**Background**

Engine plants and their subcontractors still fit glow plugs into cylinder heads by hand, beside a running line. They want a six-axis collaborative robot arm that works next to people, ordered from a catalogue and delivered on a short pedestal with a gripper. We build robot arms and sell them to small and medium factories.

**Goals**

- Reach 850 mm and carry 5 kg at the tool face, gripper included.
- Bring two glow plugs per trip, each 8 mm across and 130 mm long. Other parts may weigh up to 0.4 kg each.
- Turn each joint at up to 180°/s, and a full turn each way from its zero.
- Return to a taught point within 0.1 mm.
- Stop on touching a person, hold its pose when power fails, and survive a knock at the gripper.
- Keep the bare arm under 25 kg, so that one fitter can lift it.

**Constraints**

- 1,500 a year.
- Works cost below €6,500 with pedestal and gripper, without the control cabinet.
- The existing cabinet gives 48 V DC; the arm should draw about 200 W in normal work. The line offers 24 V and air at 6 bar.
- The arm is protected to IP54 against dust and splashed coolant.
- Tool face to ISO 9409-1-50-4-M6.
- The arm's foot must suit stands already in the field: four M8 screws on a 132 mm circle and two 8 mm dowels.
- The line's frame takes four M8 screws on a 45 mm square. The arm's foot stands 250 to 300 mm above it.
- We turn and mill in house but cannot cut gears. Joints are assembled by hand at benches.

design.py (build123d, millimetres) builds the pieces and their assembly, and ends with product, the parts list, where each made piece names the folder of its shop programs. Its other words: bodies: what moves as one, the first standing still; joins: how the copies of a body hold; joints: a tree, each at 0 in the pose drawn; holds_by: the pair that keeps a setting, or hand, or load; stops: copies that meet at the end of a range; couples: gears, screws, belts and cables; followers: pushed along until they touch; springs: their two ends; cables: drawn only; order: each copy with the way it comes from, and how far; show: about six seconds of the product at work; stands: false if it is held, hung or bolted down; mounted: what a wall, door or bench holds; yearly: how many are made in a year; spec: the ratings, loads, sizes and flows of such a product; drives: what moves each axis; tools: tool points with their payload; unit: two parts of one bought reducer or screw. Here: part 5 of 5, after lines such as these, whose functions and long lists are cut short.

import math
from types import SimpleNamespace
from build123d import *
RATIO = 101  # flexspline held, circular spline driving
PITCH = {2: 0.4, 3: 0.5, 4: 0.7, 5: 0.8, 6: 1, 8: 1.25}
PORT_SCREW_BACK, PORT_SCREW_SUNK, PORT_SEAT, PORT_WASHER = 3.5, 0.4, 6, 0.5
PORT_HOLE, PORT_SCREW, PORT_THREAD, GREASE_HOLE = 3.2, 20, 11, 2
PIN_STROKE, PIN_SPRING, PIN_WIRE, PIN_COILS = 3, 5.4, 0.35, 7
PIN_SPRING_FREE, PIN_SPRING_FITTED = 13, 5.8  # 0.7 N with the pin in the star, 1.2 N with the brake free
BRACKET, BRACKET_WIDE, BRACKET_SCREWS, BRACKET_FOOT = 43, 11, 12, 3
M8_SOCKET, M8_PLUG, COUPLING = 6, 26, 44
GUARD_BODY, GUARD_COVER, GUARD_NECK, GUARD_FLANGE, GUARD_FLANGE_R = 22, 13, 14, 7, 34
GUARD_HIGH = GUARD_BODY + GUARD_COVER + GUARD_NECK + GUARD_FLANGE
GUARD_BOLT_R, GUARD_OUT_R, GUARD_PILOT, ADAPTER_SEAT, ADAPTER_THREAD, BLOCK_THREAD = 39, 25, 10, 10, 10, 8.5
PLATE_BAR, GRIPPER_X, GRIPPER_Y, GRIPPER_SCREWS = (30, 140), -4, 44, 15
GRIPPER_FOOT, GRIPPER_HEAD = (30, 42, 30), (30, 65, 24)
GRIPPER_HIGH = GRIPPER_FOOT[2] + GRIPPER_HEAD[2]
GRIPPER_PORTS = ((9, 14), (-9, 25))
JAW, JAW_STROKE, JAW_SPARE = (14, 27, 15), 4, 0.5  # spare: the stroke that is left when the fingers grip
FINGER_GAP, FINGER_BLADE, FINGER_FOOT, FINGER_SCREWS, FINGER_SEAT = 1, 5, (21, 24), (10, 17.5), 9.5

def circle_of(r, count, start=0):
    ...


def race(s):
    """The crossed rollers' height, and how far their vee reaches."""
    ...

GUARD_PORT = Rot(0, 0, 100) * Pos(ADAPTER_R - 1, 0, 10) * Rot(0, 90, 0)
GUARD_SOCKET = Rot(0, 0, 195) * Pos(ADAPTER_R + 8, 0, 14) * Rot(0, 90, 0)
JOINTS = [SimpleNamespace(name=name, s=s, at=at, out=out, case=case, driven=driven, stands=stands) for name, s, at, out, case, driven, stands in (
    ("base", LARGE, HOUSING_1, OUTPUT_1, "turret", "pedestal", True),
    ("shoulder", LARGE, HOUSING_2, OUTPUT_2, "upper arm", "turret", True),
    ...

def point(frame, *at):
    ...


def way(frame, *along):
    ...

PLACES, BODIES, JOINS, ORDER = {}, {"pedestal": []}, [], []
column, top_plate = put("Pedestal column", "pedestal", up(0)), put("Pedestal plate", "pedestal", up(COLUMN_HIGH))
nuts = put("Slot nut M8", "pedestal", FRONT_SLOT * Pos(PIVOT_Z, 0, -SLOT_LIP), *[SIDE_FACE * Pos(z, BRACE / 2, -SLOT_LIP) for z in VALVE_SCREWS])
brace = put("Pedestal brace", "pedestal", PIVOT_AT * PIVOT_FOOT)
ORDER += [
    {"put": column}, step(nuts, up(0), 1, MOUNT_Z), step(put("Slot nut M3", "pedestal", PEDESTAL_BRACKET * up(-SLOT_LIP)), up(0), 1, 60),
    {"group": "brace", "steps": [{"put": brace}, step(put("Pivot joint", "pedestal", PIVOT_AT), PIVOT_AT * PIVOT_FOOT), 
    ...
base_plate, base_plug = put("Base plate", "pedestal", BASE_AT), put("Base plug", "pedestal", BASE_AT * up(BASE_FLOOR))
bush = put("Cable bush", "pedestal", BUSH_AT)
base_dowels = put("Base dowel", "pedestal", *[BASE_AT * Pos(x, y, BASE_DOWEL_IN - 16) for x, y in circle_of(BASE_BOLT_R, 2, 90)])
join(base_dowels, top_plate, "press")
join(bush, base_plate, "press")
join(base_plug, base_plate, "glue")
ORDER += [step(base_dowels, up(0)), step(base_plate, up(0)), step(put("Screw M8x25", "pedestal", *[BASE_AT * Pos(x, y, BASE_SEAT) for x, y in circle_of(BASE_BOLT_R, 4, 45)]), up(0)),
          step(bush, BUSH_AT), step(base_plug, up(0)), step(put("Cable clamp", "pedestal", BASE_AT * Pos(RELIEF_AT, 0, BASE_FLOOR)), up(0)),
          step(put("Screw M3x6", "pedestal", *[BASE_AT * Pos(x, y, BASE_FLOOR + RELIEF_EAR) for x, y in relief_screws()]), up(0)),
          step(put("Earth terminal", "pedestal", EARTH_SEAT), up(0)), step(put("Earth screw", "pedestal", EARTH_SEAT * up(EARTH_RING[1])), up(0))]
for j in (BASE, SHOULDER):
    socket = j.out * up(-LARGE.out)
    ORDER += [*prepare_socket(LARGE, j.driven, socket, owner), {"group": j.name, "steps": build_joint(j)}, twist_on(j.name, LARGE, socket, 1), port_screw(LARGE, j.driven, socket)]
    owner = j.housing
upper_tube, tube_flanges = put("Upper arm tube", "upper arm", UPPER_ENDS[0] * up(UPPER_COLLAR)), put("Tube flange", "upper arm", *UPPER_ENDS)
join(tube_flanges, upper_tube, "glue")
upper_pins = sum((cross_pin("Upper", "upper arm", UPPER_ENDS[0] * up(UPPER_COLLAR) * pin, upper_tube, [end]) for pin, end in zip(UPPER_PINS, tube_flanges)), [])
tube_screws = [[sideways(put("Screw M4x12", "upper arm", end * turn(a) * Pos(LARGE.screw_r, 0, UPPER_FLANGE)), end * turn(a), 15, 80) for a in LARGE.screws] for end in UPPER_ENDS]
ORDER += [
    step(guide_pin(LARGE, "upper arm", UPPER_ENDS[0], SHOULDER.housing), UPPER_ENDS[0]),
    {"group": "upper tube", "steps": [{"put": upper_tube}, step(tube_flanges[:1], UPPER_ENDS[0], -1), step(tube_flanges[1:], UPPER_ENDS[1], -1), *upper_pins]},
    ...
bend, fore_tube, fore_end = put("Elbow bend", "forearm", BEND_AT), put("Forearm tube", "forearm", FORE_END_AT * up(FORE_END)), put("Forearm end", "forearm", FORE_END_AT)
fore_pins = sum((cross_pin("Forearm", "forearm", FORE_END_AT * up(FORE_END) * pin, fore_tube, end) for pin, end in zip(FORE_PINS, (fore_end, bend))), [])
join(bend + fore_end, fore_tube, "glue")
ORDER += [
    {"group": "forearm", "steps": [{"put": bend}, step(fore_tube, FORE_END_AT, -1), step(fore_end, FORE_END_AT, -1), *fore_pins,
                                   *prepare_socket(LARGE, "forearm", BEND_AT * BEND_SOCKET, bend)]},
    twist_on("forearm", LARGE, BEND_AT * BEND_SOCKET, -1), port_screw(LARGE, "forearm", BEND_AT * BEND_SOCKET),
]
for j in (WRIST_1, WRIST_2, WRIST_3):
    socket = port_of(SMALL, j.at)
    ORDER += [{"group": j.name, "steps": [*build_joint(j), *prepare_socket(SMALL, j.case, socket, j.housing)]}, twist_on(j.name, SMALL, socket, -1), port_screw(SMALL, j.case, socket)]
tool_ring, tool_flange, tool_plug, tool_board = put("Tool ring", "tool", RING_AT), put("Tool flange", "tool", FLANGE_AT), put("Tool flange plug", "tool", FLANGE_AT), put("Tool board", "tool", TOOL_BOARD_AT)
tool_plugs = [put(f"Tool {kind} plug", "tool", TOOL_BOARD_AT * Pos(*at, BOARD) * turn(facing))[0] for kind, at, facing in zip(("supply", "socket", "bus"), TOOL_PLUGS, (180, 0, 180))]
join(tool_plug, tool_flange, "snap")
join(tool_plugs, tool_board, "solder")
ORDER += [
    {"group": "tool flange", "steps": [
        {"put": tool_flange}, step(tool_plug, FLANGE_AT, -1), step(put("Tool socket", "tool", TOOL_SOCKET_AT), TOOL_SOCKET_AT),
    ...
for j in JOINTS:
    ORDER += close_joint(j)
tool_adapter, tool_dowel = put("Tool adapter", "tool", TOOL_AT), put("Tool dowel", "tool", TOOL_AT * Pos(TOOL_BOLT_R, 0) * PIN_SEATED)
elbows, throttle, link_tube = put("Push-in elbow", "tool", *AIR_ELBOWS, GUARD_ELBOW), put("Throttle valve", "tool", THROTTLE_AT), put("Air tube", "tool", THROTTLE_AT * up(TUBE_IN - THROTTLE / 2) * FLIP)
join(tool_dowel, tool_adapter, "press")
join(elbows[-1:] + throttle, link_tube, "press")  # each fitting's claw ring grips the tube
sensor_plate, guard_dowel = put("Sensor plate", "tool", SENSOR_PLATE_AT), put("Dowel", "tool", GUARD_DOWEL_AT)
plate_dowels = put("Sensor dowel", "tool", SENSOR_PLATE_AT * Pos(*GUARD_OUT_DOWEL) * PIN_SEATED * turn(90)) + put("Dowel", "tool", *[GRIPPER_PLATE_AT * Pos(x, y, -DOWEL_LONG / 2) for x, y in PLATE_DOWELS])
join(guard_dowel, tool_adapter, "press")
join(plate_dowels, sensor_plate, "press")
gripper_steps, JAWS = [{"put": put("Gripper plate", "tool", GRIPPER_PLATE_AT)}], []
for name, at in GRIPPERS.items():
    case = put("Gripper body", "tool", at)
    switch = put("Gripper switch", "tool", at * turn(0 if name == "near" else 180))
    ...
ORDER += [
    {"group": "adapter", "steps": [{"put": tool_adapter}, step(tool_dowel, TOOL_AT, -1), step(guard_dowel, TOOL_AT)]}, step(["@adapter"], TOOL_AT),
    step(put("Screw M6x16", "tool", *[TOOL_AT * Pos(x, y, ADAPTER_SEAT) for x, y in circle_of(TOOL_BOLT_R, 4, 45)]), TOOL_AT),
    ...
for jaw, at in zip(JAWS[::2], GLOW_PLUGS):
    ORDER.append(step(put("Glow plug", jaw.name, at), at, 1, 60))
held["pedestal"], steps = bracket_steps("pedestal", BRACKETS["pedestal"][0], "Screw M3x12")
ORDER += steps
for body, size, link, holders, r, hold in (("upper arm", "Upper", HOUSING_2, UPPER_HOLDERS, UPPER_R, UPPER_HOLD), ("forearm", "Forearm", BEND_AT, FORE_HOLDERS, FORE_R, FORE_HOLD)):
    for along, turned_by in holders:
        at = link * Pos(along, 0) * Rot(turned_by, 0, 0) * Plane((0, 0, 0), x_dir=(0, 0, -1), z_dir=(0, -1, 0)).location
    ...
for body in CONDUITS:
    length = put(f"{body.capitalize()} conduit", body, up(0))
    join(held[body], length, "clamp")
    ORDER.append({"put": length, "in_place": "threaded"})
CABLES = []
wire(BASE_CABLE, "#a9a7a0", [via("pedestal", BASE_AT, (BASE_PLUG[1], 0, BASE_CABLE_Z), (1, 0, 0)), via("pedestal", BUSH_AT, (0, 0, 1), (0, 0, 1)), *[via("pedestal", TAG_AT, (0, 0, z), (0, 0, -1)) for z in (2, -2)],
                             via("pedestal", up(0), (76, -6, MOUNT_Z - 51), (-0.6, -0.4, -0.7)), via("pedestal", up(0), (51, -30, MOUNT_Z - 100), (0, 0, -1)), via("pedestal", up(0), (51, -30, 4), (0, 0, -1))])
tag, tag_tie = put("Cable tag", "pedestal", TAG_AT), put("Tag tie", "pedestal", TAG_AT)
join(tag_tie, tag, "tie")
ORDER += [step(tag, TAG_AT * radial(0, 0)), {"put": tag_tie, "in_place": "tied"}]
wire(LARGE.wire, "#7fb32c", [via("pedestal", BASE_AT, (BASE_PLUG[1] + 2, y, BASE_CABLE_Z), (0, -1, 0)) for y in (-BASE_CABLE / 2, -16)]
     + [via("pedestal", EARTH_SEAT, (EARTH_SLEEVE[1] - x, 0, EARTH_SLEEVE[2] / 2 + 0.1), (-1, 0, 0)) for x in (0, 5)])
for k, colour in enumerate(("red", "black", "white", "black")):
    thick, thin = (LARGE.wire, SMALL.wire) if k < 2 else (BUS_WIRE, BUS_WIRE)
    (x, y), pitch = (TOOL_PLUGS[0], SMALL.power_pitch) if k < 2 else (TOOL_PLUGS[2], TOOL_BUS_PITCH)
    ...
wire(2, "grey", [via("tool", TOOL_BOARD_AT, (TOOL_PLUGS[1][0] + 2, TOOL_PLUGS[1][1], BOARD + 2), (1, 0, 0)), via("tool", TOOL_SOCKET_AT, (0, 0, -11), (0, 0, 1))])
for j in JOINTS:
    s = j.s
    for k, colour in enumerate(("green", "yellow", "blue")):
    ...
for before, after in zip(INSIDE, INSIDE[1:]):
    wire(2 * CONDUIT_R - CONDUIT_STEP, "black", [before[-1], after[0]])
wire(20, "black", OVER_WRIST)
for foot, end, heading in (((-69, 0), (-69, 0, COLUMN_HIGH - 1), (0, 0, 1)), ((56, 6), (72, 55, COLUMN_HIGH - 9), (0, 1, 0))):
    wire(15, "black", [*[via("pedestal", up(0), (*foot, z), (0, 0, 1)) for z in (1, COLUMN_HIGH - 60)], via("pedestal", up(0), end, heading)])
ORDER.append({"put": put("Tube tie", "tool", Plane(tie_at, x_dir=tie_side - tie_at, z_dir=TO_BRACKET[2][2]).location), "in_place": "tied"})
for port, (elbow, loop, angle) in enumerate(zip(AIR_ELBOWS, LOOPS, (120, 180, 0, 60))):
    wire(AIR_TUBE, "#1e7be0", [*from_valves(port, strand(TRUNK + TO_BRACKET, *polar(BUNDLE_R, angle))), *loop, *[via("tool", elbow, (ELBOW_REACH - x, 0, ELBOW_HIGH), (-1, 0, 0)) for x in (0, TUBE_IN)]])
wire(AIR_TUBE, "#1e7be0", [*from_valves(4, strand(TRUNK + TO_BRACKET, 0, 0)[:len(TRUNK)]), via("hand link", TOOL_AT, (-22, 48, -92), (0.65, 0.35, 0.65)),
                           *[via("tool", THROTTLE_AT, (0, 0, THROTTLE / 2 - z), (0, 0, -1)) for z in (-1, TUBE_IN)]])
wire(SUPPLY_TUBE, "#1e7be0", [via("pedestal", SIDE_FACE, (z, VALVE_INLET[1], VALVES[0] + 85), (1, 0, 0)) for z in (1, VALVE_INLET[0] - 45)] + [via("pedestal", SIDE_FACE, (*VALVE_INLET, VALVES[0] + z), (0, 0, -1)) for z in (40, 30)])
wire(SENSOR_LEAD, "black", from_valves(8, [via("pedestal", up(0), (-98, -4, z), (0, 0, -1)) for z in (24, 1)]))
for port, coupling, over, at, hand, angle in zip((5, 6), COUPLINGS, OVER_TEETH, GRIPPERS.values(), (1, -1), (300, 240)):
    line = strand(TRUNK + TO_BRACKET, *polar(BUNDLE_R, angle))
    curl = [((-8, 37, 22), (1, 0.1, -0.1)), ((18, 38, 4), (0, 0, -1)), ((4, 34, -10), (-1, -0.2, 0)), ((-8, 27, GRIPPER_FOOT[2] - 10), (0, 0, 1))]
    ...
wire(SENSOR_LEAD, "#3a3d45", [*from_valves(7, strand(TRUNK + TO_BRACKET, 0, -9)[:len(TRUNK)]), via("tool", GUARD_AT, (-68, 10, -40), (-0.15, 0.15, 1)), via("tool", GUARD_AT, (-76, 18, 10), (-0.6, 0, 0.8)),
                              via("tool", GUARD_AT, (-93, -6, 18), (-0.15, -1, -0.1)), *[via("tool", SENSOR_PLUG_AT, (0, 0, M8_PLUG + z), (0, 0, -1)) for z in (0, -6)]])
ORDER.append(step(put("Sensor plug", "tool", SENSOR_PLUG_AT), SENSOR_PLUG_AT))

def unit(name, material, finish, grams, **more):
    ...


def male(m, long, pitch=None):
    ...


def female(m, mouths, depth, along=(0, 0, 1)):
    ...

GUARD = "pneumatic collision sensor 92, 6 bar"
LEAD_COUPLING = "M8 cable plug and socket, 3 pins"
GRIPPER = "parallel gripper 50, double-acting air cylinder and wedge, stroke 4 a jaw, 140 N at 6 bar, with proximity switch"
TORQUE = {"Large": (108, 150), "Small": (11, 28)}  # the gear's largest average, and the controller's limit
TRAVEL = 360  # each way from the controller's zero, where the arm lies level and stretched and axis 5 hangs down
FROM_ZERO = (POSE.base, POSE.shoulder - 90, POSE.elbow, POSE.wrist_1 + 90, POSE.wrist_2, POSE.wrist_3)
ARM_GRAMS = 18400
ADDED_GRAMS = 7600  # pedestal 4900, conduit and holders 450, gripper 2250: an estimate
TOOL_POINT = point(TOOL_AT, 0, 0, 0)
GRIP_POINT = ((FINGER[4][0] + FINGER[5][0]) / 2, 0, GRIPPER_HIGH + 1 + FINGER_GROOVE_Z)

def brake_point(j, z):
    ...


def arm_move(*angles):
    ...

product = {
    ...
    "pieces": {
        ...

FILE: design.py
        "Disc set screw": {"bought": "ISO4026 M3x4"},
        "Ring set screw": {"bought": "ISO4026 M2x3"},
        "Tool socket": unit("circular connector M8 A, 8 pins, panel, 30 V, 1.5 A", "nickel-plated brass", "nickel", 6, threads=male(8, 11, 1)),
        "Tool flange plug": unit("sealing plug for an 8 hole", "LDPE", "white plastic", 0.2),
        "Collision sensor": unit(GUARD, "aluminium", "#8f7d62 paint", 420, threads=[{"male": False, "d": 5, "pitch": PITCH[5], "from": point(GUARD_PORT, 0, 0, 0), "to": point(GUARD_PORT, 0, 0, -6)},
                                                                                      {"male": True, "d": 8, "pitch": 1, "from": point(GUARD_SOCKET, 0, 0, 0), "to": point(GUARD_SOCKET, 0, 0, M8_SOCKET)}]),
        "Collision sensor flange": unit(GUARD, "steel", "steel", 180, threads=female(5, [(x, y, GUARD_HIGH) for x, y in circle_of(GUARD_OUT_R, 4, 45)], -GUARD_FLANGE)),
        "Gripper body": unit(GRIPPER, "aluminium", "#8c8574 paint", 160, threads=female(4, [(0, y, 0) for y in (-GRIPPER_SCREWS, GRIPPER_SCREWS)], 9) + female(5, [(-GRIPPER_FOOT[0] / 2, y, z) for y, z in GRIPPER_PORTS], 6, (1, 0, 0))),
        "Gripper jaw": unit(GRIPPER, "hardened steel", "blackened steel", 30, threads=female(3, [(0, y, GRIPPER_HIGH + 1) for y in FINGER_SCREWS], -7)),
        "Gripper switch": unit(GRIPPER, "PA6", "black plastic", 8),
        "Glow plug": unit("diesel glow plug 8 x 130", "steel", "bright steel", 30, prop=True),
        "Push-in elbow": unit("push-in elbow M5, 6 mm tube, compact, 10 bar", "PBT", "black plastic", 5, threads=male(5, 4)),
        "Throttle valve": unit("in-line throttle valve for 6 mm tube, 10 bar", "PBT", "black plastic", 12),
        "Air tube": unit("air tube 6 x 4, 10 bar", "PUR", "#1e7be0 plastic", 0.6),
        "Lead coupling": unit(LEAD_COUPLING, "PUR", "black plastic", 3),
        "Lead coupling nut": unit(LEAD_COUPLING, "nickel-plated brass", "nickel", 2),
        "Sensor plug": unit("M8 cable socket, 3 pins, straight", "PUR", "#9a958a plastic", 5, threads=[{"male": False, "d": 8, "pitch": 1, "from": [0, 0, 0], "to": [0, 0, M8_SOCKET + 1.5]}]),
        "Pivot joint": unit("lockable pivot joint for 45 x 45 profile", "aluminium", "aluminium", 190),
        "Valve terminal": unit("valve terminal, two 5/2 valves, a regulator and three inputs, 24 V, 6 bar", "aluminium", "#8b939c paint", 650),
        "Slot nut M8": unit("T-slot stone for profile, slot 10, M8", "steel", "zinc steel", 16, threads=female(8, [(0, 0, 3)], -10)),
        "Slot nut M3": unit("T-slot bar for profile, slot 10, two M3", "steel", "zinc steel", 45, threads=female(3, [(-BRACKET_SCREWS, 0, 3), (BRACKET_SCREWS, 0, 3)], -10)),
        "Guide pin": {"bought": "ISO2338 3x6"},
        "Upper spring pin": unit("slotted spring pin ISO 8752 4 x 6, heavy duty, stainless", "stainless steel", "stainless steel", 0.35, flexible=True),
        "Upper pin filling": unit("two-part epoxy resin, a drop for a 4 mm pin", "epoxy", "grey plastic", 0.04),
        "Forearm spring pin": unit("slotted spring pin ISO 8752 3 x 6, heavy duty, stainless", "stainless steel", "stainless steel", 0.2, flexible=True),
        "Forearm pin filling": unit("two-part epoxy resin, a drop for a 3 mm pin", "epoxy", "grey plastic", 0.02),
        "Base dowel": {"bought": "ISO2338 8x16"},
        "Tool dowel": unit("diamond locating pin 6 x 13.5 with collar, shank m6, head f7, hardened", "steel", "steel", 2.8),
        "Sensor dowel": unit("diamond locating pin 4 x 9.5 with collar, shank m6, head f7, hardened", "steel", "steel", 1),
        "Dowel": {"bought": "ISO2338 4x8"},
        "Column sleeve": unit("centring sleeve 12 h6 x 10, for M8", "steel", "steel", 4.7),
        "Gripper sleeve": unit("centring sleeve 6 h6 x 5, for M4", "steel", "steel", 0.6),
        "Finger sleeve": unit("centring sleeve 5 h6 x 4, for M3", "steel", "steel", 0.4),
        "Cap screw": unit("six-lobe pan head screw ISO 14583 M3x6, T10, A2, with a polyamide locking patch", "stainless steel", "stainless steel", 0.7, threads=male(3, 6)),
        "Port screw": unit("six-lobe cylinder head screw ISO 14579 M3x20 with captive sealing washer, T10, A2", "stainless steel", "stainless steel", 1.5, threads=male(3, PORT_SCREW - PORT_WASHER)),
        "Earth screw": unit("six-lobe cylinder head screw ISO 14579 M3x5 with captive toothed washer, T10, A2", "stainless steel", "stainless steel", 0.8, threads=male(3, 5 - PORT_WASHER)),
        "Sensor screw": {"bought": "ISO4762 M3x14", "finish": "blackened steel"},
        "Holder screw": {"bought": "TAPPING 3.5x16"},
        "Bracket screw": {"bought": "TAPPING 2.9x13"},
        "Screw M2x5": {"bought": "ISO4762 M2x5", "finish": "zinc steel"},
        "Screw M3x6": {"bought": "ISO4762 M3x6", "finish": "zinc steel"},
        "Screw M3x10": {"bought": "ISO4762 M3x10", "finish": "zinc steel"},
        "Screw M3x12": {"bought": "ISO4762 M3x12", "finish": "zinc steel"},
        "Screw M3x16": {"bought": "ISO4762 M3x16", "finish": "zinc steel"},
        "Screw M3x25": {"bought": "ISO4762 M3x25", "finish": "zinc steel"},
        "Screw M4x12": {"bought": "ISO4762 M4x12", "finish": "zinc steel"},
        "Screw M4x14": {"bought": "ISO4762 M4x14", "finish": "zinc steel"},
        "Screw M4x25": {"bought": "ISO4762 M4x25", "finish": "zinc steel"},
        "Screw M4x35": {"bought": "ISO4762 M4x35", "finish": "zinc steel"},
        "Screw M5x10": {"bought": "ISO4762 M5x10", "finish": "zinc steel"},
        "Screw M5x12": {"bought": "ISO4762 M5x12", "finish": "zinc steel"},
        "Screw M6x16": {"bought": "ISO4762 M6x16", "finish": "zinc steel"},
        "Screw M8x16": {"bought": "ISO4762 M8x16", "finish": "zinc steel"},
        "Screw M8x25": {"bought": "ISO4762 M8x25", "finish": "zinc steel"},
        "Screw M8x30": {"bought": "ISO4762 M8x30", "finish": "zinc steel"},
        "Board spacer": unit("spacer sleeve 3.2 x 6 x 3, nickel-plated brass", "brass", "nickel", 0.5),
    },

    "bodies": BODIES,
    "joins": JOINS,  # glue: retaining compound in the joints, epoxy in the tubes; screws in metal go in with thread locker, but the cap screws dry, as it cracks the caps' PC-ABS
    "joints": [
        # The program keeps the arm clear of itself and the pedestal, and within the slack of the conduit and the air tubes
        *[{"name": j.name, "type": "hinge", "on": j.driven if j.stands else j.case, "moves": j.case if j.stands else j.driven, "at": point(j.at, 0, 0, race(j.s)[0]), "axis": way(j.at), "range": [-TRAVEL - angle, TRAVEL - angle]}
          for j, angle in zip(JOINTS, FROM_ZERO)],
        *[{"name": f"{j.name} motor", "type": "hinge", "on": j.case, "moves": f"{j.name} rotor", "at": point(j.at, 0, 0, j.s.ceiling), "axis": way(j.at)} for j in JOINTS],
        *[{"name": f"{j.name} brake", "type": "slide", "on": j.case, "moves": f"{j.name} brake pin", "at": brake_point(j, j.s.deck), "axis": way(j.at), "range": [0, PIN_STROKE]} for j in JOINTS],
        # The coil holds the plunger in only while it is powered; drawn powered
        *[{"name": f"{j.name} solenoid", "type": "slide", "on": j.case, "moves": f"{j.name} plunger", "at": brake_point(j, j.s.board_top), "axis": way(j.at), "range": [0, PIN_STROKE], "holds_by": j.solenoid + j.plunger} for j in JOINTS],
        # Shims set each caught star to slip between its dry linings at 1.5 to 1.65 N m in large joints and 0.28 to 0.31 in small ones, for any friction from 0.3 to 0.55; 0.1 mm of shim or wear is 5%.
        # Through a lossless gear that holds 150 and 28 N m at least; driven back at 65% it gives 256 and 48 N m at most, under the gears' momentary limits
        *[{"name": f"{j.name} brake clutch", "type": "hinge", "on": f"{j.name} rotor", "moves": f"{j.name} brake star", "at": point(j.at, 0, 0, j.s.star), "axis": way(j.at), "holds_by": j.linings[1:] + j.star} for j in JOINTS],
        *[{"name": jaw.name, "type": "slide", "on": "tool", "moves": jaw.name, "at": point(jaw.at, 0, 0, GRIPPER_HIGH), "axis": way(jaw.at, 0, jaw.hand, 0), "range": [0, JAW_STROKE - JAW_SPARE]} for jaw in JAWS],
    ],
    "followers": [{"joint": f"{j.name} brake", "between": j.pin + j.plunger, "toward": 1} for j in JOINTS],
    "stops": [{"joint": f"{j.name} solenoid", "at": at, "between": j.plunger + j.solenoid} for j in JOINTS for at in (0, PIN_STROKE)],
    "springs": [{"copy": j.spring[0], "from": [j.case, brake_point(j, j.s.pin_floor)], "to": [f"{j.name} brake pin", brake_point(j, j.s.pin_floor + PIN_SPRING_FITTED)]} for j in JOINTS],
    "couples": [{"follows": f"{j.name} motor", "drive": j.name, "ratio": -RATIO if j.stands else RATIO, "between": j.cam + j.spline, "unit": True} for j in JOINTS],
    "drives": [
        *[{"joint": j.name, "by": j.stator + j.rotor, "rated": TORQUE[j.s.name][0], "peak": TORQUE[j.s.name][1], "speed": 180, "brake": True} for j in JOINTS],
        *[{"joint": jaw.name, "by": jaw.case + jaw.slide, "rated": 70, "peak": 70, "speed": 200} for jaw in JAWS],  # one piston moves both jaws of a gripper
    ],
    # With 0.4 kg in each pair of fingers the wrists stay within their gears' nominal torque
    "tools": [{"on": tool_flange[0], "at": TOOL_POINT, "payload_kg": 5}, *[{"on": jaw.finger[0], "at": point(jaw.at, *GRIP_POINT), "payload_kg": 0.4} for jaw in JAWS[::2]]],
    # 48 V DC, 4 A as a rule and 15 A at the peak, from the control box (left out, with its fuse and braking resistor; its stop button slows the arm, then cuts this rail, and all brakes fall in):
    #   grey cable, base plug, then red and black from board to board through every shaft and port, ending at the tool board.
    # RS-485 bus: white and black beside them; each board has one green plug for the pair that comes and one for the pair that goes on, and a TVS array beside them.
    #   The control box ends and biases the pair at its end, and 120 ohm on the tool board at the other. On each board 10k hold the bus driver off until the controller runs
    # Earth: the grey cable's green and yellow core and its screen end on a screw of their own in the base plate. From there the metal carries it: connecting faces and screw seats are masked
    #   from anodising and paint, the crossed rollers bridge the axes, and the spring pins the epoxy in the tubes.
    # Brakes: each solenoid is soldered in between 48 V and Q7. A timer gives it 1 A for 0.1 s, one joint after another, while the motor eases the star off the pin; then Q7 pulses it down to 0.15 A, 1 W.
    # On each drive board, 12 V 0.5 A (step-down from 48 V): the bridge's gate drivers.
    #   5 V 0.1 A: Q7's gate driver, the optical motor encoder, in its socket, and the output encoder head, on its grey lead. 3.3 V 0.1 A: controller, bus and current amplifiers.
    # Motors: a three-phase bridge on each board, green, yellow and blue leads; 20 A peak in large joints and 6 A in small ones,
    #   of which 19 A and 5.7 A give 150 and 28 N m through a gear of 65% efficiency. Two phases' shunts are read through Kelvin lines.
    # On the tool board, 24 V 0.6 A: the eight-pin socket, on the grey lead, with two current-limited outputs, and two digital and two analogue inputs, divided and clamped.
    # Air, 6 bar, from the valve terminal through the conduit: two blue tubes to each gripper, one through the throttle to the collision sensor.
    # 24 V from the valve terminal's inputs, through the conduit: a black lead with a coupling to each gripper's switch, a dark grey one to the collision sensor.
    "cables": CABLES,
    "order": ORDER,
    "show": [
        {"move": arm_move(-20, 8, -6, 44, -9, 8), "seconds": 1.4},
        {"move": arm_move(-20, 14, -1, 55, -9, 8), "seconds": 0.7},
        {"move": {jaw.name: JAW_STROKE - JAW_SPARE for jaw in JAWS}, "seconds": 0.4},
        {"move": arm_move(40, -10, -25, -20, 30, -40), "seconds": 1.8},
        {"move": {jaw.name: 0 for jaw in JAWS}, "seconds": 0.4},
        {"move": arm_move(0, 0, 0, 0, 0, 0), "seconds": 1.5},
    ],
    "stands": False,
    "mounted": column + brace,
    "spec": {"grams": ARM_GRAMS + ADDED_GRAMS, "volts": 48, "watts": 200, "ip": 54, "mates": [[tool_flange[0], "PCD 50"], [base_plate[0], "PCD 132"]]},
}
